Subject: Palletizing robot arm for bottling lines

Hello,

We build end-of-line equipment and sell it from our catalogue to small and mid-sized bottling plants. They still stack shrink-wrapped packs of 1.5 litre bottles by hand. We want to offer them a palletizing robot arm, complete with its stand and gripper, and expect to sell 500 a year.

The arm must carry 250 kg at its tool flange, gripper included, 3.15 m from its main axis. It takes whole rows of packs: up to 70 kg, 1.2 m long, 300 mm deep and 320 to 345 mm tall. The film tears if a pack hangs from it, and the bottles are soft. Between layers it also lays cardboard sheets of 1.2 x 1.0 m, up to 1 kg each.

The lowest layer stands on a pallet deck 150 mm above the floor, the top one at 1.7 m. At every layer the flange must reach from 1.7 to 2.5 m out. The arm must swing half a turn each way, and turn a row by 90° either way. We need six rows a minute through two shifts, with 95°/s on the arm's main axes and 240°/s at the flange.

Space is short: the stand must fit a 1.4 m circle on the floor, and everything together must stay under 2,800 kg for the customers' forklifts. Halls are damp, 5 to 40 °C, and get splashed. If the power fails, the arm must hold its place, and a fitter must be able to let it down by hand.

The tool flange follows ISO 9409-1-200-6-M12. We supply the control cabinet, 400 V three-phase and air at 6 bar; the arm needs sockets for them.

We have our own machining, sheet-metal, welding, moulding and assembly shops, and regular suppliers for castings, forgings, extrusions, plastics, rubber, springs, electronics and standard components.

Regards,
Product management

---

**What a row of bottles asks of the arm**

The load cases are 250 kg at 3.15 m, the lowest and the top layer, and a quarter-turn swing with a full row. The swing must not shift the packs.

**Reaching the floor and the top layer**

1. *An arm on a column.* A gantry would need legs outside a circle of 2.5 m radius, and the stand has 1.4 m across. The arm has a 300 mm offset at the shoulder, links of 1,280 and 1,350 mm, and a flange 260 mm beyond the wrist. With the elbow open to 160° the two links span 2,590 mm, so the reach is 300 + 2,590 + 260 = 3,150 mm.

2. *A 1,300 mm pedestal.* The gripper's lowest bar hangs 855 mm under the flange, and the flange 247 mm under the wrist. The top layer therefore puts the wrist 1,700 + 855 + 247 = 2,802 mm up. Standing on the floor, with its shoulder at 815 mm, the arm gets no higher than 815 + 1,280 + 1,350 sin 20° = 2,557 mm. On the pedestal the shoulder is at 2,115 mm, and both layers lie within the joints' ranges.

3. *A wide, thin column.* The load and the arm's weight tilt the stand with about 17 kN m, and a hard stop adds up to 14. A pipe of 864 x 10 mm has a section modulus of 5.66 million mm³, so it sees about 5.5 MPa. Its weight alone wouldn't keep it upright; the floor anchors are still to be worked out. Its width comes from the base's bolts, which stand on an 800 mm circle close inside its wall.

**Keeping the packs level**

4. *Parallelograms.* A driven tilt axis would hold 250 x 9.81 x 0.26 = 640 N m all day, and put another motor at the arm's end. Two levelling rods and a bell crank at the elbow keep the flange level without power. A crank beside the shoulder moves the forearm through a rear link, so both arm motors stay on the turret. Each within its own range, the two drives could fold the elbow to 90 - 42 - 120 = -72°, far past its limit of 20°. A bumper on the lower arm's back therefore meets the crank about 1° past the 20°. At the drive's peak torque it bears 13,700 / 0.4 = 34,000 N; a run into it at full speed is to be tested.

**Holding the arm up**

5. *Drives.* Shoulder and crank each get a 35 N m motor on a 183:1 cycloidal reducer: 35 x 183 x 0.85 = 5,440 N m. The reducers are rated at 7,000 N m. The crank needs most for load and wrist, (250 + 85) x 9.81 x 1.35 = 4,440 N m; with the forearm I estimate 4,900.

6. *A spring balancer.* Without help the shoulder would need about 9,000 N m at full lean, far over its drive. Two nested springs pull between elbow and turret. At 85° they give 21.2 kN on a lever of 275 mm, or 5,800 N m. The most that is left, near 60°, is about 3,900 N m. The springs' shear reaches 790 MPa at 85°, and swings by about 320 on the way to the lowest layer; their fatigue life must be worked out before release.

7. *Waist and flange.* The waist's reducer limits it to 4,900 N m rated and 12,250 peak. At full reach I estimate 4,350 kg m², so at peak torque it gains 2.8 rad/s² and reaches 95°/s in 0.6 s. The flange has 7.2 x 81 x 0.85 = 495 N m. A 250 kg load of 1.3 x 0.9 m has 52 kg m², which reaches 240°/s in 0.44 s.

**Stopping after a full turn**

8. *A swinging pawl.* The waist travels 360° in all, which a fixed stop can't allow. A pin under the turret swings a pawl against one of two dampers, 1.5° past each end. After a runaway at full speed the pin is bent and must be renewed. That it can take its share, about 4 kJ, is to be tested.

**Getting under soft packs**

9. *A fork.* Suction on top would hang the packs from their film. A side clamp would need 687 / (2 x 0.3) = 1,150 N of squeeze on soft bottles. Fourteen stainless tines of 20 mm, 95 mm apart, go under the row instead. An air cylinder moves them 400 mm: they reach 383 mm under the packs and withdraw 17 mm behind the face of a stripper plate, which holds the row back. With 2,400 N at the middle of a 300 mm deep row, each tine sees 171 N x 220 mm / 785 mm³ = 48 MPa. The price is an infeed with gaps for the tines.

10. *A press plate.* Two guided cylinders press on the row with 1,260 N at 5 bar. Sponge rubber with a friction of about 0.7 holds 880 N sideways. A 70 kg row in the fastest swing at full reach asks 70 x 12.4 = 870 N, and the tines' friction comes on top. Both frictions are guesses, and wet film may lower them: they must be measured, and the swing slowed if they fall short.

11. *Cups for sheets.* Four 32 mm cups on air slides drop at least 26 mm below the tine bar. At half a bar of vacuum each holds 40 N.

**Cables through turning joints**

12. The harness hangs 950 mm into the column, so the waist twists it over a long length. It then runs inside both arms. A rotary distributor takes air and bus across the flange. An energy chain feeds the fork's carriage; it stands above the flange, and limits the turn to 130° each way.

**Making**

- Base, turret, drive covers, links, wrist housing and balancer head: ductile iron, sand-cast. At 500 a year patterns suit these shapes, which get 1.5° of draft and machined seats.
- Forearm: also cast, but about 1.97 m long. Its bores and countersinks are cut in a jig, so no face needs milling.
- Pivot shafts and pins: 42CrMo4, turned and ground.
- Rod and ram eyes: cast steel, welded to tubes.
- Pedestal: flame- or plasma-cut plates on sawn pipe. The seats for the base are ground after welding.
- Gripper frame: slotted aluminium profile. Carriage: stainless box section.
- Plates and brackets: laser- or plasma-cut, some folded.
- Bought: motors with brakes, reducers, bearings, seals, dampers, cylinders, rails, valves, cups and chain.

**Assembly and service**

1. Weld the pedestal; set the base on it with pawl, dampers and waist reducer.
2. Fit the turret and its motor, then lower arm and crank with their drives.
3. Shrink the steel hub and bushes into the forearm, lower it into the elbow, and screw in the stub shafts.
4. Fit rear link, wrist, bell crank with rods, and balancer.
5. Fit out the connector box, draw in the harness and close the lid.
6. Build the gripper on the bench and bolt it on through the distributor.

For service, screws in the balancer's two jacking holes hold its springs. Plugs serve the oil, and four guarded buttons release the brakes one by one, with 24 V from the cabinet. That fails with the mains, so each arm comes with a portable 24 V battery pack of 2 Ah. With the main switch locked off, the fitter puts the pack's plug into the signal socket in place of the cabinet's, and lets the arm sink in short presses, with nobody beneath. Even at the 3 A that this line may draw, the pack lasts 2 / 3 = 0.67 hours, or 40 minutes.

**Check against the brief**

- 250 kg at 3.15 m: the drives hold it; the strength of the whole arm is to be tested.
- 70 kg row: met. The gripper is estimated at 150 kg and may reach 168, which leaves 82.
- Row size: met; the tines span 1,255 mm, reach 383 mm under, and the press takes 286 to 386 mm of height.
- Film and bottles: carried from below; the press on soft bottles is to be tested, and so is the film as the tines slide out.
- Sheets: 160 N of suction for 10 N of weight; handling to be tested.
- Layers at 150 mm and 1.7 m, 1.7 to 2.5 m out: met; the shoulder needs -3 to 77° of its -42 to 85°, the crank 18 to 92° of -20 to 120°, the elbow 51 to 108° of 20 to 160°.
- Half a turn each way: met. Row turned 90°: met, with 130°.
- 95 and 240°/s: the gearing allows them; the motors run at 2,930 and 3,240 rpm, within 3,000 and 3,500. Under full load 95°/s isn't shown: the crank's 4,900 N m then take 4,900 x 1.66 / 0.85 = 9,600 W from a 5.5 kW motor. Its torque curve must allow that, or a larger motor is needed.
- Six rows a minute: a quarter turn takes about 1.5 s, which leaves 7 s of each cycle. The full cycle and two shifts are to be tested, as the large motors hold rated torque without end only to about half speed.
- 1.4 m circle: met on the floor, 1.2 m; higher up, the connector box and its sockets reach about 780 mm from the axis. Under 2,800 kg: met, 2,460 kg estimated.
- Damp, splashes and 5 to 40 °C: seals and gaskets are fitted; to be tested.
- Power failure: every motor has a spring brake; holding to be tested. The crank's needs at least 4,900 / 183 = 27 N m, which its order must state. Letting the arm down by hand: the battery pack feeds the release buttons for 40 minutes without the mains; lowering a loaded arm with it is to be tested.
- Flange, sockets for power, signals and air: met, with six M12 on a 200 mm circle.
- 500 a year: processes chosen for it; not costed.

One weak spot: only the controller limits how far the flange turns; a mechanical stop is missed. At 130° it has to pass the rotary distributor's two elbows, and catch about 460 J from 52 kg m² at 240°/s. Its place and its damper still have to be worked out, and the model doesn't have it.

design.py (build123d, millimetres) builds the pieces and their assembly, and ends with product, the parts list, where each made piece names the folder of its shop programs. Its other words: bodies: what moves as one, the first standing still; joins: how the copies of a body hold; joints: a tree, each at 0 in the pose drawn; stops: copies that meet at the end of a range; loops: pins that close a linkage; couples: gears, screws, belts and cables; followers: pushed along until they touch; springs: their two ends; order: each copy with the way it comes from, and how far; show: about six seconds of the product at work; stands: false if it is held, hung or bolted down; mounted: what a wall, door or bench holds; pushed: stays until it is moved on; carries: the load of its use; yearly: how many are made in a year; spec: the ratings, loads, sizes and flows of such a product; drives: what moves each axis; tools: tool points with their payload; unit: two parts of one bought reducer or screw; harnesses: wires and cables with their ends, holds and runs, cut to length; tolerances: datums, sizes and fits that matter, by piece. Part 1 of 5:

FILE: design.py
"""Four-axis palletizing robot, 250 kg at 3.15 m, on a round pedestal, with a fork gripper for packs of bottles."""
import functools
import math
from typing import NamedTuple

from build123d import *


# ---------------------------------------------------------------- axes and pose
# Links are drawn from the side: x along the link, z along its pivots, toward the robot's right.
PEDESTAL_H = 1300
SHOULDER = (300, 815)  # out from the waist axis, up from the base face
LOWER_L, FORE_L, CRANK_L = 1280, 1350, 500
WRIST_OUT, WRIST_DROP = 260, 247
ANCHOR_L, ANCHOR_ANGLE = 475, 156  # short side of the lower levelling parallelogram
HORN_L, HORN_ANGLE = 480, 37  # short side of the upper one
LUG_L, LUG_ANGLE = 275, 80  # balancer pin, from the shoulder
BASE_HEADING, WAIST_POSE, LEAN, DIP = -90, 58, 43, 32
WAIST_RANGE, LEAN_RANGE, DIP_RANGE, FLANGE_RANGE = (-180, 180), (-42, 85), (-20, 120), (-300, 300)
CELL_FLANGE_LIMIT = 130  # each way: this gripper's chain stands above the flange, and the cell's safe axis limit keeps it 20 off the wrist
WAIST_RATIO, ARM_RATIO, WRIST_RATIO, EFFICIENCY = 185, 183, 81, 0.85
LOWER_ROD_Z, UPPER_ROD_Z, REAR_LINK_Z, BALANCER_Z = 362, 180, -60, -290  # at the forward stop the lower rod passes outside the drive cover's screws

# ---------------------------------------------------------------- shop sizes
DRAFT, LEAD_IN, PILOT_PLAY, PRESS = 1.5, 1, 0.06, 0.06
PITCH = {4: 0.7, 5: 0.8, 6: 1, 8: 1.25, 10: 1.5, 12: 1.75, 16: 2, 20: 2.5, 24: 3}
CLEAR = {4: 4.5, 5: 5.5, 6: 6.6, 8: 9, 10: 11, 12: 13.5, 16: 17.5, 20: 22}
HEAD = {4: (7, 3), 5: (8.5, 4), 6: (10, 5), 8: (13, 6), 10: (16, 8), 12: (18, 10), 16: (24, 14), 20: (30, 17), 24: (36, 19)}  # ISO 4762: head, key
BEND_RADIUS = 1.5  # inside, in thicknesses of the sheet
TOOLING_HOLE = 7  # screws hold the large pieces on the machine's table through these

# ---------------------------------------------------------------- pedestal and base
COLUMN_D, COLUMN_WALL = 864, 10  # 34 inch pipe
HEAD_PLATE_D, HEAD_PLATE_BORE, HEAD_PLATE_T = 930, 600, 47
LAND_W, LAND_DEPTH = 170, 0.45  # under each pair of the robot's feet, ground into one plane after welding
FLOOR_PLATE_D, FLOOR_PLATE_BORE, FLOOR_PLATE_T, ANCHOR_CIRCLE = 1200, 760, 30, 1080
BASE_R, BASE_CORNER, BASE_CORNER_R, BASE_RIM, BASE_WALL, BASE_H = 420, 195, 180, 92, 22, 200
BASE_MOUND = [(385, 88), (270, 122), (224, 142), (212, 172), (210, BASE_H)]
BASE_VAULT = [(350, 69), (258, 100), (202, 128), (184, 165)]
BASE_BOLT_CIRCLE, BASE_FOOT_ANGLE, BASE_BOLT_SPREAD, BASE_BOLT_HOLE, BASE_BOSS, BASE_BOSS_H, BASE_FEET = 800, 45, 7.5, 30, 56, 96, 3
BOX_X, BOX_W, BOX_H, BOX_WALL = (-730, -345), 400, 196, 15  # connector box
LID, LID_X, LID_T, SOCKET_PLATE, SOCKET_PLATE_T, SOCKET_Z, COVER_LAP = (270, 340), -565, 5, (330, 150), 5, 100, 24
LID_RIM, GASKET_T, GASKET_GAP = 2, 3, 2.4  # the gaskets are squeezed by a fifth
TRANSIT_D, TRANSIT_FLANGE, TRANSIT_Z = 50, (58, 5), 46  # seals the harness in the box's front wall
LOOP_DROP, LOOP_R = 950, 115  # the harness hangs this far into the column, and twists over 1.25 m on its way up the waist's axis
BASE_PADS, BASE_PAD_W = [((262, 322), 128), ((345, 400), 104)], 70  # on the front: from and to, top
BOX_RIB, BOX_RIB_H, BOX_EYE_Z, RIM_THREADS = ((-420, -370), (190, 222)), 184, 152, (-98, (28, 62))  # the ribs are tapped for lifting eyes; angle, heights
STOP_R, STOP_ANGLE = 368, 45  # waist stop: the pin's path; the pawl's place on the base, half a turn from the pin
STOP_PIN_D, STOP_PIN_PLAY, STOP_PIN_TIP, STOP_PIN_HEAD, STOP_BOSS_R, STOP_BOSS_TOP = 50, 0.2, 204, (64, 8), 54, 466
PAWL_R, PAWL_Z, PAWL_T, PAWL_HUB_R, PAWL_NOSE, PAWL_TIP_R, PAWL_BORE, PAWL_PLAY = 272, 144, 100, 42, 140, 20, 55, 0.3
PAWL_PIN, PAWL_DAMPER_AT, ABUTMENT = (50, 62), (100, 21), (88, 70)  # shank; along the nose and above its underside; width and thickness
GAUGE_D, SMALL_GAUGE_D = 12, 6  # with an axis at zero, a gauge pin passes through reamed holes in both its links
DOWEL = (12, 30)  # as a diamond pin beside a pilot, it clocks a link on its reducer, and the tool on its flange
DIAMOND, DIAMOND_PRESS = (9, 16), 0.03  # diagonals of the rhombus that leaves two lands on such a pin's head; its shank, r6 in H7
BOARD, BOARD_HOLES, BOARD_AT, BOARD_T, BOARD_CORNER, STANDOFF_H = (160, 100), (148, 88), (-590, 90), 1.6, 3, 15
EARTH_AT, EARTH_LUG_T, LOCK_WASHER = (-590, -125), 1, (6.4, 11, 0.7)
BATTERY, BATTERY_AT, BATTERY_TAB = (70, 72, 36), (-512, -110), 3
SCREEN_CLAMP_AT = (-530, -40)  # on a patch of the floor that is left bare of paint

# ---------------------------------------------------------------- drives
WAIST_TOP, WAIST_BORE, WAIST_RING_R, WAIST_NECK_R, WAIST_CARRIER_R = 372, 130, 306, 205, 295
WAIST_PILOT, WAIST_BOLT_CIRCLE, SPIGOT_H = 180, 250, 8
CABLE_GUIDE_RIM, CABLE_GUIDE_FLARE, CABLE_GUIDE_PRESS = (210, 10), (178, 30), 0.09  # outside, height; mouth, depth; over its bore
WAIST_MOTOR, WAIST_COLLAR = (-130, 232), (56, 16)  # the carrier's collar round the input gear seals in the deck, and clocks it
COLLAR_PLAY, DECK_POSITION = 0.6, 0.05  # only the pilot centres the deck; the zone in which the axes of the deck's two bores lie
COLLAR_O_RING, COLLAR_GROOVE = (52, 2.5, 2), (9, 3.4)  # bore, cord, height when squeezed; the groove's start and width
GEAR_PRESS = 0.03  # the input gears are shrunk onto the motors' shafts
GEAR_FACE_Z, GEAR_BODY_D, GEAR_FLANGE_D, GEAR_FLANGE_Z, GEAR_L, GEAR_CASE_CIRCLE = 140, 353, 395, 135, 170, 374
GEAR_CARRIER_D, GEAR_CARRIER_L, GEAR_PILOT, GEAR_BOLT_CIRCLE, GEAR_BOLT_GRIP, GEAR_MOUTH = 290, 150, 120, 230, 130, 320
CARRIER_O_RINGS = {"Outer": (260, 3, 2.4), "Inner": (195, 3, 2.4)}  # they seal the carrier on its link, on both sides of the bolts
COVER_D, COVER_RIM, COVER_T, PLUG_CIRCLE, PLUG_ANGLES = 404, 16, 35, 296, (70, 250, 155)  # filler, drain and level
SMALL_GEAR_D, SMALL_GEAR_FLANGE_D, SMALL_GEAR_FLANGE_Z, SMALL_GEAR_L, SMALL_GEAR_CIRCLE = 160, 196, (4, 16), 61, 178
SMALL_CARRIER_D, SMALL_CARRIER_CIRCLE, SMALL_PILOT, SMALL_GEAR_SINK, FLANGE_SINK = 120, 90, 50, 5, 10.5
WRIST_PLUG, WRIST_FILLER, WRIST_FILLER_D = (12, 1.5, 10), (225, -156), 8  # DIN 906: thread, pitch, length
WRIST_DRAIN_ANGLE, WRIST_DRAIN_Z, WRIST_DRAIN_D = 45, 32, 6  # just above the reducer's seal
FLANGE_D, FLANGE_T, FLANGE_RIM, FLANGE_CIRCLE, FLANGE_PILOT, FLANGE_PILOT_DEPTH = 250, 26, 9, 200, 125, 8  # ISO 9409-1-200-6-M12


class Motor(NamedTuple):
    square: float
    length: float
    pilot: float
    circle: float
    screw: int
    flange: float
    shaft: float
    shaft_l: float
    rated: float  # N m
    peak: float
    stator: tuple  # outside, bore, length of the stack, height of the end turns


BIG_MOTOR = Motor(180, 225, 114.3, 200, 12, 18, 35, 70, 35, 88, (168, 124, 95, 9))  # many poles on a wide bore, with short tooth coils
SMALL_MOTOR = Motor(130, 170, 110, 145, 8, 12, 22, 42, 7.2, 21.5, (109.2, 65, 58, 12))
AIR_GAP, ROTOR_RIM, ROTOR_WEB = 0.75, 10, 38  # the large rotor is a drum on a web

# ---------------------------------------------------------------- castings: outlines run round circles (x, y, radius); a negative radius is a hollow
COVE, BLEND = 20, 10  # where a loaded wall meets the deck, and a foot or a cheek; the small fillets round pads and lugs are left out
STOP_PIN_PLACE = (-STOP_R * math.cos(math.radians(STOP_ANGLE)), -STOP_R * math.sin(math.radians(STOP_ANGLE)))
DECK = [(430, -254, 42), (430, 254, 42), (150, 308, 30), (-200, 308, 30), (-60, 0, 335), (*STOP_PIN_PLACE, STOP_BOSS_R + 10), (-200, -308, 30), (150, -308, 30)]
DECK_Z, DECK_PAD, HORN_Z = (378, 420), 426, (216, 264)
DECK_LAND_D, DECK_RELIEF = (460, 2 * WAIST_CARRIER_R + 10), 2  # a ring in the seat's plane bears the cheeks on the carrier's rim
DECK_SIDE = 339  # flats without draft, on which the turret lies for boring
CHEEK = [(435, 430, 45), (*SHOULDER, 258), (62, 720, 40), (62, 425, 40)]
CHEEK_Z, CHEEK_PAD, CHEEK_WALL = (190, 304), 309, 17
CHEEK_EDGE = 16  # round each cheek's inner face, whose rear corner pulls on the deck
LEDGE_FACES, LEDGE_R, LEDGE_Z = (-60, -84), (217, 285, 400), 110  # each cheek's ledge has two faces that point at the shoulder's axis
LEDGE_ROOM = [(402, 462, 36), (372, 572, 24)]
CABLE_WINDOW, CORE_PLUG, CHEEK_RIB = (220, 478), (150, 560), [(432, 603, 20), (382, 446, 22)]
CHEEK_BLOCK, CHEEK_THREAD, LUG_THREAD = ((-4, 110), (610, 720)), (24, 638), (436, 1072)  # tapped for the transport brace
LOWER_ROWS = [  # x, front, back, left, right, crown of the front, crown of the back
    (-60, -170, 76, -134, 134, 30, 14), (210, -186, 76, -134, 134, 36, 14), (450, -184, 72, -134, 134, 36, 14),
    (690, -168, 68, -134, 134, 34, 14), (930, -140, 68, -138, 138, 30, 12), (1170, -106, 70, -150, 150, 22, 10)]
LOWER_ROOM = [  # walls of 13, which thicken toward the foot and step in past the crank, so that the box stays closed
    (-70, -146, 54, -99, 76, 20, 9), (150, -162, 54, -99, 76, 24, 9), (305, -171, 60, -115, 77, 28, 11), (345, -171, 60, -119, 119, 33, 13), (500, -168, 58, -121, 121, 33, 13),
    (690, -155, 55, -121, 121, 32, 13), (930, -127, 55, -125, 125, 29, 12), (1150, -96, 57, -135, 135, 22, 10)]
FOOT_R, FOOT_Z, ARCH_X, ARCH_Z, CRANK_RELIEF_R = 190, 100, 60, (-72, 60), 300
BACK_ARCH_X, BACK_ARCH_Z, HAND_HOLE_X, HAND_HOLE_D = (40, 245), (-62, 52), 620, 110
BACK_PADS = [(276, 86, -5, (34, 130), (-32, 32)), *((1066, 88, z, (64, 34), (0,)) for z in (-62, 62))]  # x, y, z, size, places of threads for extra equipment
BACK_NOTCH, SHIELD, SHIELD_DEPTH = (1020, 76), [(912, 0, 16), (965, -52, 30), (1130, -62, 30), (1130, 62, 30), (965, 52, 30)], 3  # below the fork
BUMPER, BUMPER_SOLE, BUMPER_PLACE = (54, 25), 6, (930, 88, 56)  # the drive's peak torque squeezes it by 8, and leaves 7 between the castings
FOLD_BUMPER_PLACE = (400, 80, 10)  # the crank's underside meets this one about 1 degree after the elbow has closed to its limit
STRIKER = [(0, (-34, 60), 85), (86, (-34, 34), 40)]  # the lug on the forearm's tail that meets it: z, from and to, height
EAR, EAR_Z, EAR_PAD, EAR_RAMP = [(LOWER_L, 0, 100), (1000, -30, 56)], (110, 166), 170, (110, 28)  # the ear runs out into the wall at 1 in 4
FORE_ROWS = [  # x, underside, top, left, right, crowns
    (-440, -42, 72, -122, 2, 2, 2), (-230, 32, 258, -102, 62, 3, 3), (-20, 84, 330, -93, 93, 3, 3), (195, 92, 314, -92, 92, 3, 3),
    (410, 88, 274, -90, 90, 3, 3), (630, 72, 226, -86, 86, 3, 3), (850, 42, 174, -82, 82, 3, 3), (1080, 0, 118, -78, 78, 3, 3), (1320, -48, 54, -73, 73, 3, 3)]
FORE_WALL, FORE_HUB_Z, WRIST_HUB_R, WRIST_HUB_Z = 11, 103, 60, 80
FORE_CHEEK = [(0, 0, 72), (208, -62, -138), (290, 122, 26), (-190, 96, 30), (-150, -22, -72)]
FORE_SLOTS = [((40, 240), (225, 218), 66), ((480, 182), (650, 154), 62)]
FORE_PADS, FORE_PAD_SLANT = [(365, 198, 40), (725, 135, 56), (1145, 44, 40), (1190, 32, 50)], 78  # x, y, pitch of each pair; tapped for extra equipment
FORE_PAD_D, FORE_PAD_H, FORE_CHEEK_PAD, SLOT_BEVEL = 26, 10, (-70, 112), 14
CRANK_ROWS = [(50, 62, 146, 102, 134, 1, 1), (330, -10, 168, -120, 118, 3, 3), (464, -44, 72, -120, 0, 2, 2)]  # its root reaches in past the foot's bolts
CRANK_POCKET, CRANK_POCKET_Y = [(135, 92), (332, -82), (392, -82), (392, 30), (322, 92)], (-60, 125)  # x and z; mouth and floor
CRANK_POCKET_SLANT = [(420, 74), (349, 125), (420, 125)]  # the floor follows the crank's back toward the fork
DAMPER, DAMPER_R, DAMPER_SOLE, DAMPER_SCREWS, LUG_T = (70, 68, 50), 245, 8, 38, 40  # radial, across, high: 4 MPa under the loaded arm's weight
DAMPER_Z, OVERRUN = 148, 1.5  # the dampers meet the ledges so many degrees past each end of a range
ELBOW_HUB, ELBOW_BOSS, WRIST_BUSH = (84, 25), (120, 46), (70, 70)  # outside, bore; outside, inner face; outside, length
HUB_PROUD, HUB_CONE = 3, 7  # from a steel hub's face to the casting's, and to the foot of the cone that it sits on
FOLD = 20  # least angle between the two arms in work; the castings leave room beyond it for the bumpers to be squeezed
FORK_GAP, FORK_EAR, FORK_R = 35, 30, 62  # rear link forks: half the gap, an ear's thickness
FORK_RELIEF, FORK_RELIEF_ANGLE = 52, FOLD - 2 * OVERRUN  # from the link's axis, clear of its neck with the bumper squeezed
LINK_EYE_R, LINK_EYE_W, LINK_SHANK, LINK_RIB = 60, 56, (76, 48), (140, 26, 3)  # the rib's start, width and height
BELL_Z, BELL_HUB_D, BELL_HUB_Z, BELL_WEB = (210, 270), 132, (185, 315), 16
BELL_WINDOW = ((-75, 178), (120, 40))
WRIST_EAR_Z, WRIST_PAD, WRIST_EAR_R, BOWL_R, BOWL_Y = (92, 146), 150, 64, 122, (-205, -143)


class Clamp(NamedTuple):
    """A DIN 3015 block clamp for the harness, held by two M6 screws."""
    bore: float
    length: float
    height: float
    screws: float


TRUNK_CLAMP, WRIST_CLAMP, SCREEN_CLAMP, CLAMP_W = Clamp(35, 71, 58, 52), Clamp(20, 50, 36, 33), Clamp(25.4, 50, 36, 33), 30

# ---------------------------------------------------------------- pivots
ELBOW_BEARING, PIVOT_BEARING = (70, 125, 26.25, 24, 21), (50, 90, 21.75, 20, 17)  # 30214 and 30210: bore, outside, width, cone, cup
ROD_BEARING, LINK_BEARING = (35, 72, 28), (40, 80, 28)  # sealed spherical roller bearings 2207 and 2208
ELBOW_SEAL, BELL_SEAL, PIVOT_SEAL = (85, 110, 12), (60, 90, 8), (60, 80, 8)
SEAL_PRESS = 0.3  # the rubber jacket of a seal or end cover over its bore, DIN 3760
ELBOW_NUT, PIVOT_NUT, ROD_NUT = (70, 92, 12, 2), (50, 70, 11, 1.5), (35, 52, 8, 1.5)  # KM14, KM10, KM7: thread, outside, height, pitch
ELBOW_CUP_Z, WRIST_CUP_Z, BELL_CONE_Z, END_COVER_T = 124, 106, (200, 283), 10
STUB_PILOT, STUB_PILOT_L, STUB_THREAD, STUB_THREAD_L = 50, 28, (36, 2), 41
STUB_FLATS_Z, RIGHT_STUB_FLATS, LEFT_STUB_FLATS = (228, 254), 41, 50
PIN_D, PIN_L, PIN_STANDOFF = 40, 50, 30  # rod pins: pressed shank; from the casting's face to the rod's middle
ANCHOR_BOSS_H = 71  # under the lower rod's pins, on the turret's horn and on the bell crank
PIN_GROOVE_D, PIN_GROOVE_Z = 34, (-34, -24)  # for the set screw that keeps a pin from walking out
LINK_PIN_D, LINK_PIN_HEAD = 50, (76, 8)
EYE_R, EYE_W, EYE_L, EYE_SHOULDER, EYE_BEARING_Z, CAP_CIRCLE, CAP_T = 50, 46, 115, 62, -16, 86, 5
ROD_EYE_FLARE, RAM_EYE_FLARE = 90, 113  # where a neck has grown to its tube's size; the ram's stays slim, to clear the cheek at the forward stop
ELBOW_CAP_D, ELBOW_CAP_CIRCLE, ELBOW_CAP_T = 170, 150, 7
ROD_D, ROD_WALL = 42.4, 4

# ---------------------------------------------------------------- balancer: lengths from its upper pivot
CAN_D, CAN_WALL, CAN_X, CAN_FLOOR_X, CAN_FLOOR_T, CAN_SPIGOT = 220, 5.5, (88, 740), 725, 25, 32
CAN_RIM_D, CAN_LIFTING_X, JACKING_AT = 222, -66, (68, -36)  # the jacking screws pass beside the eye and the stub
CAN_TUBE_WALL = 5.7  # cold-drawn, before honing
RAM_TUBE, RAM_D, RAM_L, PISTON_D, PISTON_T = (76.1, 5), 75.5, 720, 206, 20
RAM_WALL = RAM_TUBE[1] - (RAM_TUBE[0] - RAM_D) / 2
BUSH_D, BUSH_FLANGE, BUSH_CIRCLE, BUSH_SPIGOT = 88, (116, 5), 102, 15  # its inner end centres the spring guide
GUIDE_BAND, BAND_GROOVE_D, BAND_GROOVE_Z = (9.7, 2.5), 203.8, (-15, -5)
# 43 N/mm, 11.2 to 21.2 kN; the shear is 790 MPa at most, and swings by 320 on the way to a floor pallet
OUTER_SPRING, INNER_SPRING = (204, 21, 12, 845), (155, 16, 15.5, 825)  # outside, wire, active coils, free length
SPRING_STEP, SPRING_PLAY, SPRING_GUIDE_L, SPRING_GUIDE_NOSE = 6, 2, 290, (5, 20)  # a step centres each end of the outer spring, and carries the inner

# ---------------------------------------------------------------- gripper: from the middle of the flange's face, the fork toward +x
DISTRIBUTOR_HUB, DISTRIBUTOR_D, DISTRIBUTOR_H, DISTRIBUTOR_BORE, DISTRIBUTOR_RING = 228, 296, 48, 110, (-38, -4)
DISTRIBUTOR_PILOT, DISTRIBUTOR_PILOT_H = 166, 6  # centres the top plate
TOP_PLATE_W, TOP_PLATE_T = 340, 15  # 30 MPa under the loaded gripper in the fastest swing
PROFILE, PROFILE_CORE, PROFILE_CORNER, PROFILE_SINK = 60, 12, 22, 22  # 60 x 60, slot 10: thread of the core, place of the corner bores
SLOT_W, SLOT_LIP, SLOT_ROOM, SLOT_DEPTH = 10, 4.5, 28, 20
FRAME_W, FRAME_L, FRAME_POST_L, MID_POST_Y = 540, 840, 222, 120
BEAM, BEAM_WALL, LEG_WALL, BEAM_X, BEAM_Y = 50, 5, 3, (-700, 530), 215
BEAM_PLUG, BEAM_PLUG_R, BEAM_PLUG_SINK, LEG_PLUG, BEAM_SCREW_PITCH = (BEAM - 2 * BEAM_WALL, 20), 1.5, 4, (46, 42, 43.9), 22  # four M8 draw each beam's end against its leg
RAIL, RAIL_X, RAIL_PITCH, GUIDE_H, GUIDE, GUIDE_HOLES = (20, 17.5), (-690, 520), 60, 30, (77.5, 44), (36, 32)  # size 20 profile rail
RAIL_SEAT = (20.2, 1)  # width, depth: milled into each beam before it is bolted to its leg
GUIDE_PAD, GUIDE_PAD_SCREWS, GUIDE_INSET = (80, 110, 10), 86, 20  # the blocks stand inside the frame, so that the rails overrun them by 11
TINE_BAR_L, TINE_BAR_TOP = 1330, -805  # the bar is of the beams' section, so that all four walls of a leg stand on it
TINE_COUNT, TINE_PITCH, TINE_D, TINE_L, TINE_Z = 14, 95, 20, 498, -835  # the tips reach 383 under the packs, and withdraw 17 behind the stripper's face
FORK_STROKE, FORK_BARREL, FORK_BARREL_L, FORK_BORE, FORK_ROD, FORK_SQUARE = 400, 64, 506, 50, 20, 46.5  # ISO 15552
FORK_POSE = 150  # from fully open
FORK_FACE_X, FORK_NOSE, FORK_FOOT_W, FORK_FOOT_T, FORK_FOOT_HOLES = 214, (40, 29), 112, 5, (-44, 44)
FORK_BACK_X = FORK_FACE_X - FORK_BARREL_L
STRIPPER_X, STRIPPER_T, STRIPPER_W, STRIPPER_H, STRIPPER_FLANGE = 210, 6, (720, 1370), (235, 415), 55
TAIL_X, TAIL_T, TAIL_H, TAIL_FLANGE, TAIL_SLOT, TAIL_SLOT_Y = -595, 4, 135, 70, (90, 36), 122
END_PLATE_T, END_PLATE_X, END_PLATE_REACH = 8, (215, 330), 482
PRESS_X, PRESS_TOP, PRESS_OUT, PRESS_PLATE_X, PRESS_PLATE_L, PRESS_PLATE_T = -60, -251, 64, (-260, 200), 1300, 6
PRESS_PAD_T = 10  # sponge rubber, friction 0.7 on film: with the tines it holds 1,500 N sideways, against 870 N in the fastest swing
CORNER_LIFT_AT, POST_LIFT_TOP, CUP_REACH, CUP_ARM = (275, 456), -612, 88, (30, 8)
CUP_D, CUP_DROP = 32, 68
SWITCH, SWITCH_GROOVE = (22, 7), (4, 3)  # cylinder switch: length, height; its T-groove: neck, depth
SWITCH_FOOT, SWITCH_PLAY, SWITCH_SCREW = (5.2, 2), 0.2, (2, 6)  # the groove's foot: width, height; the switch's set screw
VALVES_Y, VALVES_H, IO_BOX_X, IO_BOX_Y, IO_BOX_H = (-370, -176), 46, (160, 275), (200, 410), 100
SENSOR_AT = (-400, -735)
HOSE_CLIP, CABLE_CLIP, HOSE_CLIP_AT, HOSE_CLIP_T = 14, 7, (22, 0, 10), 4  # bores, their place from the screw, the tab
CHAIN_PITCH, CHAIN_W, CHAIN_H, CHAIN_X, CHAIN_FOOT = 52, 50, 34, 255, 25
CHAIN_BEND = (-40, 1.5)  # a link's swing between its stops
CHAIN_ANGLES = [90] * 2 + list(range(80, -81, -20)) + [-85, -88, -90, -92, -93, -93]


class Guided(NamedTuple):
    """A compact air cylinder with two guide rods and an end plate."""
    width: float
    thick: float
    length: float
    bore: float
    stroke: float
    rod: float
    guide: float
    guide_pitch: float


PRESS_CYLINDER, END_BLOCK = Guided(120, 54, 160, 40, 100, 16, 20, 86), 12
CORNER_LIFT = Guided(93, 42, 230, 25, 150, 12, 16, 64)
POST_LIFT = CORNER_LIFT._replace(length=135, stroke=50)


# ================================================================ sketches and features that several pieces share
UP, DOWN = (Align.CENTER, Align.CENTER, Align.MIN), (Align.CENTER, Align.CENTER, Align.MAX)
FLIP = Rot(180, 0, 0)
SIDES = (Location(), FLIP)  # right and left: z points outward
UPRIGHT = Rot(-90, 0, 0)  # from a side view to z up


def polar(length, angle, centre=(0, 0)):
    return centre[0] + length * math.cos(math.radians(angle)), centre[1] + length * math.sin(math.radians(angle))


def spot(point, out):
    return Plane(origin=point, z_dir=out).location


def circle_of(count, diameter, start=0, z=0):
    return [Pos(*polar(diameter / 2, start + 360 * k / count), z) for k in range(count)]


def corners_of(length, width):
    return [Pos(i * length / 2, j * width / 2) for i in (-1, 1) for j in (-1, 1)]


def border_of(length, width, along, across):
    """Places round a rectangle, with so many steps on its sides."""
    return [Pos(length * (i / along - 0.5), width * (j / across - 0.5)) for i in range(along + 1) for j in range(across + 1) if i in (0, along) or j in (0, across)]


class Drilling(NamedTuple):
    """A drilled hole, tapped if it has a pitch. Its place is its mouth, with z out of the metal."""
    at: Location
    d: float
    depth: float
    pitch: float = 0
    through: bool = False
    reamed: bool = False

    @property
    def drill(self):
        return round(self.d - (0.5 if self.reamed else self.pitch) + 0.01, 1)

    @property
    def drill_depth(self):
        return self.depth + (1 if self.through else 3 * self.pitch)


class Seat(NamedTuple):
    """A machined face with its bores (diameter, depth from the face). A rough hole inside them stays as cast."""
    at: Location
    face: float
    bores: tuple = ()
    rough: float = 0


def tapped(places, d, depth, through=False, pitch=None):
    return [Drilling(at, d, depth, pitch or PITCH[d], through) for at in places]


def drilled(places, d, depth):
    return [Drilling(at, d, depth, through=True) for at in places]


def reamed(places, d, depth, through=False):
    return [Drilling(at, d, depth, through=through, reamed=True) for at in places]


def turned(*profile):
    """A solid of revolution about z through points (radius, z)."""
    with BuildPart() as part:
        with BuildSketch(Plane.XZ):
            Polygon(*profile, align=None)
        revolve(axis=Axis.Z)
    return part.part


def ring(bore, outside, height, z=0):
    return turned((bore / 2, z), (outside / 2, z), (outside / 2, z + height), (bore / 2, z + height))


def stepped(start, *steps, edge=LEAD_IN):
    """The outline of a shaft from z = start through steps (diameter, end), with its outer corners chamfered."""
    points = []
    for k, (d, end) in enumerate(steps):
        before, after = steps[k - 1][0] if k else 0, steps[k + 1][0] if k + 1 < len(steps) else 0
        points += [(d / 2 - edge, start), (d / 2, start + edge)] if d - before > 2 * edge else [(d / 2, start)]
        points += [(d / 2, end - edge), (d / 2 - edge, end)] if d - after > 2 * edge else [(d / 2, end)]
        start = end
    return points


def shaft(start, *steps):
    return turned((0, start), *stepped(start, *steps), (0, steps[-1][1]))


def sleeve(bore, start, *steps, edge=0.5):
    r, end = bore / 2, steps[-1][1]
    return turned((r, start + edge), (r + edge, start), *stepped(start, *steps, edge=edge), (r + edge, end), (r, end - edge))


def boss(diameter, height):
    """A cast pad under the face z = 0, with its draft."""
    return turned((0, -height), (diameter / 2 + height * math.tan(math.radians(2 * DRAFT)), -height), (diameter / 2, 0), (0, 0))


def hole_room(hole):
    r, core, deep = hole.d / 2, hole.drill / 2, hole.drill_depth
    if hole.through:
        return hole.at * turned((0, -deep), (r, -deep), (r, 1), (0, 1))
    thread = [(core, -hole.depth), (r, -hole.depth)] if hole.pitch else [(r, -deep)] * hole.reamed
    return hole.at * turned((0, -deep - core / math.tan(math.radians(59))), (core, -deep), *thread, (r, 1), (0, 1))


def seat_room(seat):
    mouth = seat.bores[0][0] / 2 + LEAD_IN
    points, top = [(0, 1), (mouth, 1), (mouth, 0)], LEAD_IN
    for d, depth in seat.bores:
        points += [(d / 2, -top), (d / 2, -depth)]
        top = depth
    return seat.at * turned(*points, (0, -top))


def machined(blank, seats=(), holes=()):
    """The blank with its seats bored and its holes drilled."""
    with BuildPart() as part:
        add(blank)
        for seat in seats:
            if seat.bores:
                add(seat_room(seat), mode=Mode.SUBTRACT)
        if holes:
            add([hole_room(hole) for hole in holes], mode=Mode.SUBTRACT)
    return part.part


def cored(skin, rooms):
    with BuildPart() as part:
        add(skin)
        for room in rooms:
            add(room, mode=Mode.SUBTRACT)
    return part.part


def outline(circles, inset=0):
    """The face inside a belt that runs anticlockwise round the circles."""
    circles = [(x, y, r - inset) for x, y, r in circles]
    if len(circles) == 1:
        with BuildSketch() as sketch, Locations(circles[0][:2]):
            Circle(circles[0][2])
        return sketch.sketch
    pairs = list(zip(circles, circles[1:] + circles[:1]))
    normals = [math.degrees(math.atan2(b[1] - a[1], b[0] - a[0]) - math.acos((a[2] - b[2]) / math.dist(a[:2], b[:2]))) for a, b in pairs]
    with BuildSketch() as sketch:
        with BuildLine():
            for k, ((x, y, r), following) in enumerate(pairs):
                come, go = normals[k - 1], normals[k]
                wrap = (go - come) % 360 if r > 0 else -((come - go) % 360)
                ThreePointArc(*(polar(r, come + wrap * f, (x, y)) for f in (0, 0.5, 1)))
                Line(polar(r, go, (x, y)), polar(following[2], go, following))
        make_face()
    return sketch.sketch


def slab(circles, back, face, edge=0, inset=0):
    """A cast wall of that outline: widest at z = back, drafted toward z = face, and rounded there."""
    with BuildPart() as part:
        extrude(outline(circles, inset), amount=abs(face - back), taper=DRAFT)
        if edge:
            fillet(part.faces().sort_by(Axis.Z)[-1].edges(), edge)
        if face < back:
            mirror(about=Plane.XY, mode=Mode.REPLACE)
    return Pos(0, 0, back) * part.part


def cove(circles):
    """The fillet round a wall of that outline which stands on z = 0."""
    with BuildPart() as part:
        extrude(outline(circles, -COVE - 1), amount=-3)
        extrude(outline(circles, 1), amount=COVE + 1)
        fillet(part.faces().filter_by(Plane.XY).sort_by(Axis.Z)[1].inner_wires()[0].edges(), COVE)
    return Pos(0, 0, -0.5) * part.part


def blended(body, branch, radius=BLEND):
    """Two cast shapes as one, with a fillet where they meet."""
    with BuildPart() as part:
        add(body)
        add(branch)
        fillet(part.new_edges, radius)
    return part.part


def rounded_box(x, y, radii):
    """A rectangle as an outline, with a radius for each corner from +x +y on."""
    return [((max(x) - r if i > 0 else min(x) + r), (max(y) - r if j > 0 else min(y) + r), r) for (i, j), r in zip(((1, 1), (-1, 1), (-1, -1), (1, -1)), radii)]


def limb(rows, wall=0, corner=26, ruled=False):
    """A cast link lofted along x through crowned, round-cornered sections; with a wall, the room inside it."""
    with BuildPart() as part:
        for x, y0, y1, z0, z1, crown0, crown1 in rows:
            y0, y1, z0, z1, mid = y0 + wall, y1 - wall, z0 + wall, z1 - wall, (z0 + z1) / 2
            points = [Vector(p) for p in ((y0, mid), (y0 + crown0, z0), (y1 - crown1, z0), (y1, mid), (y1 - crown1, z1), (y0 + crown0, z1))]
            reach = min(max(corner - wall / 2, 8), (z1 - z0) / 5)
            bends = [[p + (points[(k + step) % 6] - p).normalized() * reach if step else p for step in (-1, 0, 1)] for k, p in enumerate(points)]
            with BuildSketch(Plane.YZ.offset(x)):
                with BuildLine():
                    for k, bend in enumerate(bends):
                        Bezier(*bend)
                        Line(bend[-1], bends[(k + 1) % 6][0])
                make_face()
        loft(ruled=ruled)
    return part.part


def block(x, y, z, radius=0, axis=Axis.Z):
    """A block between the limits x, y and z, with the edges along one axis rounded."""
    with BuildPart() as part:
        with Locations((min(x), min(y), min(z))):
            Box(*(abs(b - a) for a, b in (x, y, z)), align=Align.MIN)
        if radius:
            fillet(part.edges().filter_by(axis), radius)
    return part.part


def slot(a, b, width, z):
    with BuildPart() as part:
        with BuildSketch(Plane.XY.offset(min(z))):
            SlotCenterPoint(((a[0] + b[0]) / 2, (a[1] + b[1]) / 2), b, width)
        extrude(amount=abs(z[1] - z[0]))
    return part.part


def bridge(at, half=200):
    """A cast web across a hollow link, with two slots for the tie that holds the harness."""
    with BuildPart() as part:
        add(block((-26, 26), (-BRIDGE_T / 2, BRIDGE_T / 2), (-half, half), 4))
        add([block((-12, 12), (-BRIDGE_T, BRIDGE_T), (8 * way, 36 * way), 5, Axis.Y) for way in (-1, 1)], mode=Mode.SUBTRACT)
    return Pos(*at) * part.part


ANCHOR, HORN, LUG = polar(ANCHOR_L, ANCHOR_ANGLE), polar(HORN_L, HORN_ANGLE), polar(LUG_L, LUG_ANGLE, SHOULDER)
ROD_ANCHOR = polar(ANCHOR_L, ANCHOR_ANGLE, SHOULDER)
ELBOW = polar(LOWER_L, 90 - LEAN, SHOULDER)
BALANCER_L = math.dist(ELBOW, LUG)
BRIDGE_T = 12


def pin_seat(at, through):
    return Seat(at, 2 * PIN_D - 10, ((PIN_D, through),))


def clamp_screws(clamp):
    return circle_of(2, clamp.screws, 90)


def over_groove(pin, radius):
    """Above the groove of a rod pin, looking up."""
    return spot((pin * Pos(0, 0, sum(PIN_GROOVE_Z) / 2)).position + (0, radius, 0), (0, 1, 0))


def pin_lock(pin, radius):
    """The thread for the pin's set screw, through a boss of that radius."""
    return tapped([over_groove(pin, radius)], 8, radius - PIN_D / 2 + 1, True)


# ================================================================ pedestal
BASE_BOLTS = [at for side in (-1, 1) for at in circle_of(4, BASE_BOLT_CIRCLE, BASE_FOOT_ANGLE + side * BASE_BOLT_SPREAD)]
BASE_DOWELS = circle_of(2, BASE_BOLT_CIRCLE - 20, 90)
FLOOR_PLATE_HOLES = drilled(circle_of(12, ANCHOR_CIRCLE, 15, FLOOR_PLATE_T), CLEAR[20], FLOOR_PLATE_T)
HEAD_PLATE_HOLES = tapped([Pos(0, 0, HEAD_PLATE_T) * at for at in BASE_BOLTS], 24, HEAD_PLATE_T, True) + reamed(
    [Pos(0, 0, HEAD_PLATE_T + LAND_DEPTH) * at for at in BASE_DOWELS], 20, HEAD_PLATE_T + LAND_DEPTH, True)
COLUMN_H = PEDESTAL_H - FLOOR_PLATE_T - HEAD_PLATE_T


def make_floor_plate():
    return machined(ring(FLOOR_PLATE_BORE, FLOOR_PLATE_D, FLOOR_PLATE_T), holes=FLOOR_PLATE_HOLES)


def make_column():
    return ring(COLUMN_D - 2 * COLUMN_WALL, COLUMN_D, COLUMN_H)


def make_head_plate():
    with BuildPart() as part:
        add(ring(HEAD_PLATE_BORE, HEAD_PLATE_D, HEAD_PLATE_T + LAND_DEPTH))
        with Locations(*(Pos(0, 0, HEAD_PLATE_T) * Rot(0, 0, side * BASE_FOOT_ANGLE) for side in (-1, 1))):
            Box(HEAD_PLATE_D + 10, LAND_W, LAND_DEPTH, align=UP, mode=Mode.SUBTRACT)
    return machined(part.part, holes=HEAD_PLATE_HOLES)


# ================================================================ base: x forward, z up
BASE_OUTLINE = [c for i, j in ((1, 1), (-1, 1), (-1, -1), (1, -1)) for c in ((0, 0, BASE_R), (i * BASE_CORNER, j * BASE_CORNER, BASE_CORNER_R))]
LID_AT = Pos(LID_X, 0, BOX_H + LID_RIM)
SOCKET_PLATE_AT = Plane(origin=(BOX_X[0], 0, SOCKET_Z), x_dir=(0, -1, 0), z_dir=(-1, 0, 0)).location
LID_SCREWS, SOCKET_PLATE_SCREWS = (border_of(a - COVER_LAP, b - COVER_LAP, *steps) for (a, b), steps in ((LID, (3, 3)), (SOCKET_PLATE, (3, 1))))
BOARD_FEET = [Pos(*BOARD_AT, BOX_WALL) * at for at in corners_of(*BOARD_HOLES)]
BATTERY_SCREWS = circle_of(2, BATTERY[0] + 14)
TRANSIT_AT = spot((BOX_X[1] - BOX_WALL, 0, TRANSIT_Z), (-1, 0, 0))
WAIST_BOLTS, WAIST_DOWEL = circle_of(12, WAIST_BOLT_CIRCLE, 15), Pos(WAIST_BOLT_CIRCLE / 2, 0)
PAWL_AT = Rot(0, 0, STOP_ANGLE) * Pos(PAWL_R, 0, PAWL_Z)
PAWL_SEAT = Seat(PAWL_AT, 2 * PAWL_HUB_R - 8, ((PAWL_PIN[0], PAWL_PIN[1] + 3),), PAWL_PIN[0] - 6)
PAWL_DRILLING = Drilling(PAWL_AT, PAWL_PIN[0] - 0.5, PAWL_PIN[1] + 3)
# Either way, the turret's stop pin swings the pawl over against a damper on the base. The pin bears the drive's peak torque without a set.
# Of the 6.5 kJ of a runaway at full speed and reach, damper and brake take 2.5; the pin takes the rest by bending, and is then renewed
PIN_AT_STOP = polar(STOP_R, OVERRUN, (-PAWL_R, 0))
PAWL_SWING = math.degrees(math.atan2(*PIN_AT_STOP[::-1]) + math.asin((STOP_PIN_D / 2 + PAWL_TIP_R) / math.hypot(*PIN_AT_STOP)))
WAIST_DAMPERS = [PAWL_AT * Rot(0, 0, side * PAWL_SWING) * Pos(PAWL_DAMPER_AT[0], side * PAWL_TIP_R, PAWL_PLAY) * Rot(side * (90 - DRAFT), 0, 0)
                 * Pos(0, side * PAWL_DAMPER_AT[1], -DAMPER[2]) for side in (-1, 1)]
DAMPER_BOLTS, SLOPE = circle_of(2, DAMPER_SCREWS), math.tan(math.radians(DRAFT))
BOX_EYES = [spot((sum(BOX_RIB[0]) / 2, j * (BOX_RIB[1][1] - SLOPE * BOX_EYE_Z), BOX_EYE_Z), (0, j, 0)) for j in (-1, 1)]
RIM_SCREWS = [Rot(0, 0, RIM_THREADS[0]) * spot((BASE_R - SLOPE * z, 0, z), (1, 0, 0)) for z in RIM_THREADS[1]]
BASE_BOLT_SEATS = [Seat(at * end, BASE_BOSS, rough=BASE_BOLT_HOLE) for end in (Pos(0, 0, BASE_BOSS_H), FLIP) for at in BASE_BOLTS]
BASE_SEATS = [Seat(Pos(0, 0, BASE_H), 2 * BASE_MOUND[-1][0], ((WAIST_PILOT, SPIGOT_H + 2),), WAIST_BORE + 10), *BASE_BOLT_SEATS, PAWL_SEAT]
BASE_HOLES = [*drilled([Pos(0, 0, BASE_H) * at for at in WAIST_BOLTS], CLEAR[16], BASE_H - BASE_VAULT[-1][1]),
              *reamed([at * FLIP for at in BASE_DOWELS], 20, BASE_RIM, True), *reamed([Pos(0, 0, BASE_H) * WAIST_DOWEL], DOWEL[0], DOWEL[1] / 2 + 1),
              *tapped([LID_AT * at for at in LID_SCREWS], 6, BOX_WALL + LID_RIM, True), *tapped([SOCKET_PLATE_AT * at for at in SOCKET_PLATE_SCREWS], 6, BOX_WALL, True),
              *tapped([at * Pos(0, 0, -BOX_WALL) * FLIP for at in BOARD_FEET] + [Pos(*BATTERY_AT) * at * FLIP for at in BATTERY_SCREWS], 4, BOX_WALL, True),
              *tapped([Pos(*EARTH_AT) * FLIP] + [Pos(*SCREEN_CLAMP_AT) * at * FLIP for at in clamp_screws(SCREEN_CLAMP)], 6, BOX_WALL, True),
              *tapped([seat * at for seat in WAIST_DAMPERS for at in DAMPER_BOLTS], 8, 15), *tapped(BOX_EYES, 16, 20), *tapped(RIM_SCREWS, 8, 12)]


def abutment(side):
    """The lug behind one of the waist's dampers."""
    (width, thick), middle, root = ABUTMENT, PAWL_DAMPER_AT[0], BASE_MOUND[0][1] - PAWL_Z
    face = PAWL_TIP_R + DAMPER[2] * math.hypot(1, SLOPE) + SLOPE * (root - PAWL_PLAY)
    plan = rounded_box((middle - width / 2, middle + width / 2), (side * face, side * (face + thick)), (30, 30, 8, 8)[::side])
    return PAWL_AT * Rot(0, 0, side * PAWL_SWING) * slab(plan, root, BASE_H - 3 - PAWL_Z, 3)


@functools.cache
def base_skin():
    r, (a, b) = 28, SOCKET_PLATE
    box = [(x, j * (BOX_W / 2 + 4 - r), r) for x, j in ((BOX_X[1] + 4 - r, 1), (BOX_X[0] + 1 + r, 1), (BOX_X[0] + 1 + r, -1), (BOX_X[1] + 4 - r, -1))]
    with BuildPart() as mound:
        with BuildSketch(Plane.XZ) as section:
            Polygon((0, BASE_MOUND[0][1]), *BASE_MOUND, (0, BASE_H), align=None)
            fillet(section.vertices().sort_by(Axis.X)[3:-1], 30)
        revolve(axis=Axis.Z)
    with BuildPart() as part:
        add(slab(BASE_OUTLINE, BASE_FEET, BASE_RIM, 12))
        add([mound.part, slab(box, BASE_FEET, BOX_H, 12), SOCKET_PLATE_AT * block((-a / 2, a / 2), (-b / 2, b / 2), (-BOX_WALL, 0), 10)])
        add([seat.at * boss(BASE_BOSS, 10) for seat in BASE_BOLT_SEATS])
        add(LID_AT * block((-LID[0] / 2, LID[0] / 2), (-LID[1] / 2, LID[1] / 2), (-BOX_WALL, 0), 10))
        add(PAWL_AT * slab([(0, 0, PAWL_HUB_R + 10), (-55, 0, 60)], -50, -3, 4))
        add([PAWL_AT * boss(PAWL_SEAT.face, 10), abutment(1), abutment(-1)])
        add([slab(rounded_box(x, (-BASE_PAD_W / 2, BASE_PAD_W / 2), [10] * 4), BASE_RIM - 6, top, 3) for x, top in BASE_PADS])
        add([slab(rounded_box(BOX_RIB[0], [j * y for y in BOX_RIB[1]], [14] * 4), BASE_FEET, BOX_RIB_H, 8) for j in (-1, 1)])
    return part.part

@functools.cache
def base_rooms():
    """The vault under the base, the connector box with its two openings and the hole for the harness, and the holes for pawl pin and bolts."""
    inside = (BOX_X[0] + BOX_WALL, BOX_X[1] - BOX_WALL), (BOX_WALL - BOX_W / 2, BOX_W / 2 - BOX_WALL), (BOX_WALL, BOX_H - BOX_WALL)
    with BuildPart() as vault:
        add(slab(BASE_OUTLINE, -30, BASE_RIM - BASE_WALL, 8, BASE_WALL))
        add(turned((0, BASE_VAULT[0][1]), *BASE_VAULT, (0, BASE_VAULT[-1][1])))
        for at, width in [(at, BASE_BOSS) for at in BASE_BOLTS] + [(at, 44) for at in BASE_DOWELS]:
            x, y, _ = at.position
            add(slot((x, y), (1.2 * x, 1.2 * y), width, (-40, BASE_RIM)), mode=Mode.SUBTRACT)
        add([block(BOX_X, (-BOX_W / 2, BOX_W / 2), (BASE_FEET, BOX_H), 28), PAWL_AT * shaft(-PAWL_PIN[1] - 2, (2 * PAWL_HUB_R + 12, 0))], mode=Mode.SUBTRACT)
        add([block(*inside, 14), shaft(BASE_RIM, (BASE_SEATS[0].rough, BASE_H + 20)), TRANSIT_AT * shaft(-BOX_WALL - 20, (TRANSIT_D, 10))])
        for at, (a, b) in ((LID_AT, LID), (SOCKET_PLATE_AT, SOCKET_PLATE)):
            add(at * block((COVER_LAP - a / 2, a / 2 - COVER_LAP), (COVER_LAP - b / 2, b / 2 - COVER_LAP), (-2 * BOX_WALL, 30), 16))
    return [vault.part, PAWL_AT * shaft(-PAWL_PIN[1] - 20, (PAWL_SEAT.rough, 20)), *(at * shaft(-30, (BASE_BOLT_HOLE, BASE_BOSS_H + 30)) for at in BASE_BOLTS)]


def make_base():
    return machined(cored(base_skin(), base_rooms()), BASE_SEATS, [*BASE_HOLES, PAWL_DRILLING])


PAWL_HOLES = drilled([Pos(0, 0, PAWL_T)], PAWL_BORE, PAWL_T)


def stop_pawl_blank():
    left, right = ((PAWL_HUB_R + 10, side * 2 * PAWL_TIP_R, -PAWL_TIP_R) for side in (1, -1))
    with BuildPart() as part:
        extrude(outline([(PAWL_NOSE, 0, PAWL_TIP_R), left, (0, 0, PAWL_HUB_R), right]), amount=PAWL_T)
    return part.part


def make_stop_pawl():
    return machined(stop_pawl_blank(), holes=PAWL_HOLES)


def make_pawl_pin():
    top = PAWL_T + 2 * PAWL_PLAY
    return shaft(-PAWL_PIN[1], (PAWL_PIN[0] + PRESS, 0), (PAWL_BORE - PAWL_PLAY, top), (PAWL_BORE + 13, top + 8))


# ================================================================ turret
DRIVES = [Pos(*SHOULDER) * side for side in SIDES]
CASE_BOLTS = circle_of(16, GEAR_CASE_CIRCLE, 360 / 32)
CASE_SEAT_Z = GEAR_FACE_Z + GEAR_FLANGE_Z
WAIST_MOTOR_AT = UPRIGHT * Pos(*WAIST_MOTOR, DECK_PAD)
ANCHOR_PIN, LUG_PIN = Pos(*ROD_ANCHOR, LOWER_ROD_Z - PIN_STANDOFF), Pos(*LUG, BALANCER_Z + PIN_STANDOFF) * FLIP
STOP_PIN_AT = UPRIGHT * Pos(*STOP_PIN_PLACE, STOP_BOSS_TOP)
STOP_PIN_LOCK = STOP_PIN_AT * spot((0, 0, -30), (0, -1, 0))  # on the pin's axis, looking along its set screw
CHEEK_SEATS = [Seat(at * Pos(0, 0, CHEEK_PAD), COVER_D + 26, ((GEAR_FLANGE_D + 2, CHEEK_PAD - CASE_SEAT_Z), (GEAR_BODY_D, 64))) for at in DRIVES]
TURRET_PIN_SEATS = [pin_seat(ANCHOR_PIN, LOWER_ROD_Z - PIN_STANDOFF - HORN_Z[0]), pin_seat(LUG_PIN, 72)]
DECK_SEAT = Seat(UPRIGHT * Pos(0, 0, WAIST_TOP) * FLIP, WAIST_BOLT_CIRCLE + 90)
DECK_LAND = Seat(DECK_SEAT.at, DECK_LAND_D[1], rough=DECK_LAND_D[0])
DECK_PADS = [Seat(UPRIGHT * Pos(0, 0, DECK_PAD), WAIST_BOLT_CIRCLE + 40, ((WAIST_PILOT, DECK_PAD - WAIST_TOP + 0.2),)),
             Seat(WAIST_MOTOR_AT, BIG_MOTOR.square, ((BIG_MOTOR.pilot, 8), (WAIST_COLLAR[0], DECK_PAD - WAIST_TOP + 0.2)))]
COLLAR_MOUTH = Seat(UPRIGHT * Pos(*WAIST_MOTOR, WAIST_TOP) * FLIP, 0, ((WAIST_COLLAR[0], 2),))
DECK_PLUGS = [Pos(x, sum(DECK_Z) / 2) * side * Pos(0, 0, DECK_SIDE) for side in SIDES[::-1] for x in (WAIST_MOTOR[0], 125)]  # the waist's oil filler, and threads for lifting eyes
CORE_PLUG_AT = Pos(*CORE_PLUG, -CHEEK_Z[1]) * FLIP
FILLER_WAY = drilled(DECK_PLUGS[:1], 12, DECK_SIDE - WAIST_MOTOR[1] - WAIST_COLLAR[0] / 2 + 2)
WAIST_GAUGE = Pos(1 - WAIST_RING_R, 0)
TRUNK_CLAMP_SEAT = Seat(UPRIGHT * Pos(195, 0, DECK_PAD), 80)
TURRET_FEET = [Seat(Pos(*at, HORN_Z[0] + 18) * UPRIGHT, 24) for at in ((-60, 1057), (150, 1064))]  # roots of the feet that it is milled on
CHEEK_TOOLING, DECK_TOOLING = [(90, 620), CORE_PLUG, (285, 550), (75, 740)], [polar(190, angle) for angle in (30, 90, 170, 210, 270, 330)]


def motor_bolts(motor):
    return circle_of(4, motor.circle, 45)


def on_ledge(face, radius):
    return (*polar(12, LEDGE_FACES[face] + (90 if face else -90), polar(radius, LEDGE_FACES[face], SHOULDER)), 12)


def stop_frames(angles):
    """For a link that swings between two angles: x along each damper's face, y toward its lug."""
    return [Rot(0, 0, LEDGE_FACES[0] - min(angles) + OVERRUN), Rot(0, 0, LEDGE_FACES[1] - max(angles) - OVERRUN) * FLIP]


def lug_gauge(way):
    """The gauge hole in the end of a link's rear lug."""
    x, y, _ = (STOP_FRAMES[way][1] * Pos(DAMPER_R, DAMPER[2] + LUG_T / 2)).position
    return Pos(x, y) * SIDES[way < 0]


CHEEK_LEDGE = [(432, 425, 34), on_ledge(0, LEDGE_R[1]), on_ledge(0, LEDGE_R[0]), on_ledge(1, LEDGE_R[0]), on_ledge(1, LEDGE_R[2])]
ZERO_ANGLES = {1: 180, -1: 90}  # of the crank on the right, and of the lower arm on the left
STOP_FRAMES = {way: stop_frames([ZERO_ANGLES[way] - angle for angle in limits]) for way, limits in ((1, DIP_RANGE), (-1, LEAN_RANGE))}
CHEEK_GAUGES = [Pos(*SHOULDER) * Rot(0, 0, zero) * lug_gauge(way) * Pos(0, 0, CHEEK_Z[1]) for way, zero in ZERO_ANGLES.items()]
TURRET_TOOLING = [*drilled([Pos(-40, 985, HORN_Z[1])], TOOLING_HOLE, HORN_Z[1] - HORN_Z[0]),
                  *drilled([Pos(*at, way * z) * side for z in (CHEEK_Z[1], CHEEK_Z[0] + CHEEK_WALL) for at in CHEEK_TOOLING for way, side in zip((1, -1), SIDES)],
                           TOOLING_HOLE, CHEEK_WALL),
                  *drilled([UPRIGHT * Pos(*at, DECK_Z[1]) for at in DECK_TOOLING], TOOLING_HOLE, DECK_Z[1] - WAIST_TOP)]
TURRET_HOLES = [*tapped([side * Pos(0, 0, CASE_SEAT_Z) * at for side in DRIVES for at in CASE_BOLTS], 12, 28, True),
                *drilled([DECK_PADS[0].at * at for at in WAIST_BOLTS], CLEAR[16], DECK_PAD - WAIST_TOP),
                *tapped([TRUNK_CLAMP_SEAT.at * at for at in clamp_screws(TRUNK_CLAMP)], 6, 15),
                *tapped([WAIST_MOTOR_AT * at for at in motor_bolts(BIG_MOTOR)], 12, 21), *pin_lock(ANCHOR_PIN, 40), *pin_lock(LUG_PIN, 48),
                *drilled([STOP_PIN_AT], STOP_PIN_D, STOP_BOSS_TOP - DECK_Z[0]), *tapped([STOP_PIN_LOCK * Pos(0, 0, STOP_BOSS_R)], 8, STOP_BOSS_R - STOP_PIN_D / 2 + 1, True),
                *tapped([Pos(*CHEEK_THREAD) * side * Pos(0, 0, CHEEK_Z[1] - 1) for side in SIDES] + [Pos(*LUG_THREAD, -244) * FLIP], 12, 20),
                *tapped([CORE_PLUG_AT], 20, CHEEK_WALL, True, 1.5),
                *tapped(DECK_PLUGS, 20, 17, pitch=1.5), *FILLER_WAY, *reamed(CHEEK_GAUGES, GAUGE_D, CHEEK_Z[1] - CHEEK_Z[0], True),
                *reamed([UPRIGHT * WAIST_GAUGE * Pos(0, 0, DECK_Z[1])], SMALL_GAUGE_D, DECK_Z[1] - DECK_Z[0], True)]


def cheek(way):
    with BuildPart() as part:
        add(slab(CHEEK, way * CHEEK_Z[0], way * CHEEK_Z[1], 32))
        fillet(part.faces().sort_by(Axis.Z, reverse=way < 0)[0].edges(), CHEEK_EDGE)
    return part.part


@functools.cache
def turret_skin():
    half, inside = BIG_MOTOR.square / 2, DECK_LAND.rough / 2
    relief = turned((0, -DECK_RELIEF), (inside - DECK_RELIEF, -DECK_RELIEF), (inside, 0), (0, 0))
    with BuildPart() as part:
        add([UPRIGHT * slab(DECK, *DECK_Z, 8), block((DECK[3][0], DECK[2][0]), (DECK_Z[0] + 0.5, DECK_Z[1] - 0.5), (-DECK_SIDE, DECK_SIDE), 2, Axis.X)])
        right, left = cheek(1), cheek(-1)
        add([left, blended(right, slab([(*ROD_ANCHOR, 46), (-190, 720, -190), (110, 690, 44), (262, 1024, 42)], *HORN_Z, 12), 8)])  # with the horn for the levelling rod
        for way in (1, -1):
            add(slab(CHEEK_LEDGE, way * (CHEEK_Z[0] + 5), way * LEDGE_Z, 6))
            for x, z, radii in (((CHEEK[3][0] - CHEEK[3][2] + 2, DECK[0][0] + 10), CHEEK_Z, (34, 34, CHEEK_EDGE, CHEEK_EDGE)), ((CHEEK_LEDGE[4][0] - 10, DECK[0][0] + 32), (LEDGE_Z, CHEEK_Z[0] + 30), [9] * 4)):
                fillets = Pos(0, 0, DECK_Z[1]) * cove(rounded_box(x, [way * v for v in z], radii[::way]))
                add(UPRIGHT * (fillets & slab(DECK, DECK_Z[1] - 5, DECK_Z[1] + 2 * COVE, inset=10)))
        add(slab([(*LUG, 48), (230, 1030, 24), (452, 984, 24)], -206, -255, 10))  # lug for the balancer
        add(slab([(*LUG_THREAD, 22), (370, 1050, 22), (485, 965, 20)], -208, -244, 8))
        add([slab(rounded_box(*CHEEK_BLOCK, [12] * 4), -CHEEK_Z[0] - 20, 1 - CHEEK_Z[1], 6), slab([(*CHEEK_THREAD, 22), (70, CHEEK_THREAD[1], 22)], HORN_Z[1] - 14, CHEEK_Z[1] - 1, 6)])
        add([slab(CHEEK_RIB, way * (CHEEK_Z[1] - 6), way * (CHEEK_PAD - 1), 3) for way in (1, -1)])
        add(UPRIGHT * slab([(*STOP_PIN_PLACE, STOP_BOSS_R)], DECK_Z[1] - 2, STOP_BOSS_TOP, 8))
        add(ANCHOR_PIN * Pos(0, 0, -5) * boss(76, ANCHOR_BOSS_H))
        with Locations(LUG_PIN * Pos(0, 0, -4)):
            Cone(EYE_R + 6, EYE_R + 9, 60, align=UP, mode=Mode.SUBTRACT)
        add([seat.at * boss(seat.face, 10) for seat in (*CHEEK_SEATS, *TURRET_PIN_SEATS, DECK_SEAT, DECK_PADS[0], TRUNK_CLAMP_SEAT)])
        add([foot.at * boss(foot.face, 4) for foot in TURRET_FEET])
        add([WAIST_MOTOR_AT * block((-half, half), (-half, half), (-10, 0), 14), DECK_LAND.at * cored(boss(DECK_LAND.face, 12), [relief])])
    return part.part


@functools.cache
def turret_rooms():
    """Each cheek is a box round its bolt ring, with a cable window below and a lifting pocket in front."""
    rooms = []
    for way, drive in zip((1, -1), DRIVES):
        with BuildPart() as room:
            add(slab(CHEEK, way * (CHEEK_Z[0] + CHEEK_WALL), way * (CHEEK_Z[1] - CHEEK_WALL), 15, CHEEK_WALL + 1))
            add(slab(LEDGE_ROOM, way * (CHEEK_Z[0] + 30), way * (LEDGE_Z + CHEEK_WALL)))
            add(block((0, 600), (DECK_Z[0], DECK_Z[1] + 4), (-400, 400)), mode=Mode.SUBTRACT)
            add(drive * ring(GEAR_BODY_D - 20, COVER_D + 26, 60, CASE_SEAT_Z - 28), mode=Mode.SUBTRACT)
            add(drive * shaft(CHEEK_Z[0] - 20, (GEAR_BODY_D + 10, CHEEK_Z[0] + 30)))
            x, y = CABLE_WINDOW
            add(slot((x - 40, y), (x + 40, y), 56, (way * (CHEEK_Z[0] - 20), way * (CHEEK_Z[1] + 20))))
            add(Pos(*SHOULDER) * Rot(0, 0, 14) * block((225, 290), (-30, 30), (way * 212, way * 262), 16, Axis.X))
        rooms.append(room.part)
    return rooms


def make_turret():
    return machined(cored(turret_skin(), turret_rooms()), [*CHEEK_SEATS, *TURRET_PIN_SEATS, DECK_SEAT, *DECK_PADS, COLLAR_MOUTH], TURRET_HOLES + TURRET_TOOLING)


def make_cable_guide():
    """It lines the deck's bore, and keeps the harness off the iron's edge."""
    (rim, top), (mouth, flare), foot = CABLE_GUIDE_RIM, CABLE_GUIDE_FLARE, WAIST_TOP + SPIGOT_H + 1 - DECK_PAD
    return turned((WAIST_BORE / 2, foot), *stepped(foot, (WAIST_PILOT + CABLE_GUIDE_PRESS, 0), (rim, top), edge=2), (mouth / 2, top), (mouth / 2 - 14, top - 8), (WAIST_BORE / 2, top - flare))


# ================================================================ drive cover
COVER_PLUGS = [Pos(*polar(PLUG_CIRCLE / 2, angle), COVER_T - 4) for angle in PLUG_ANGLES]
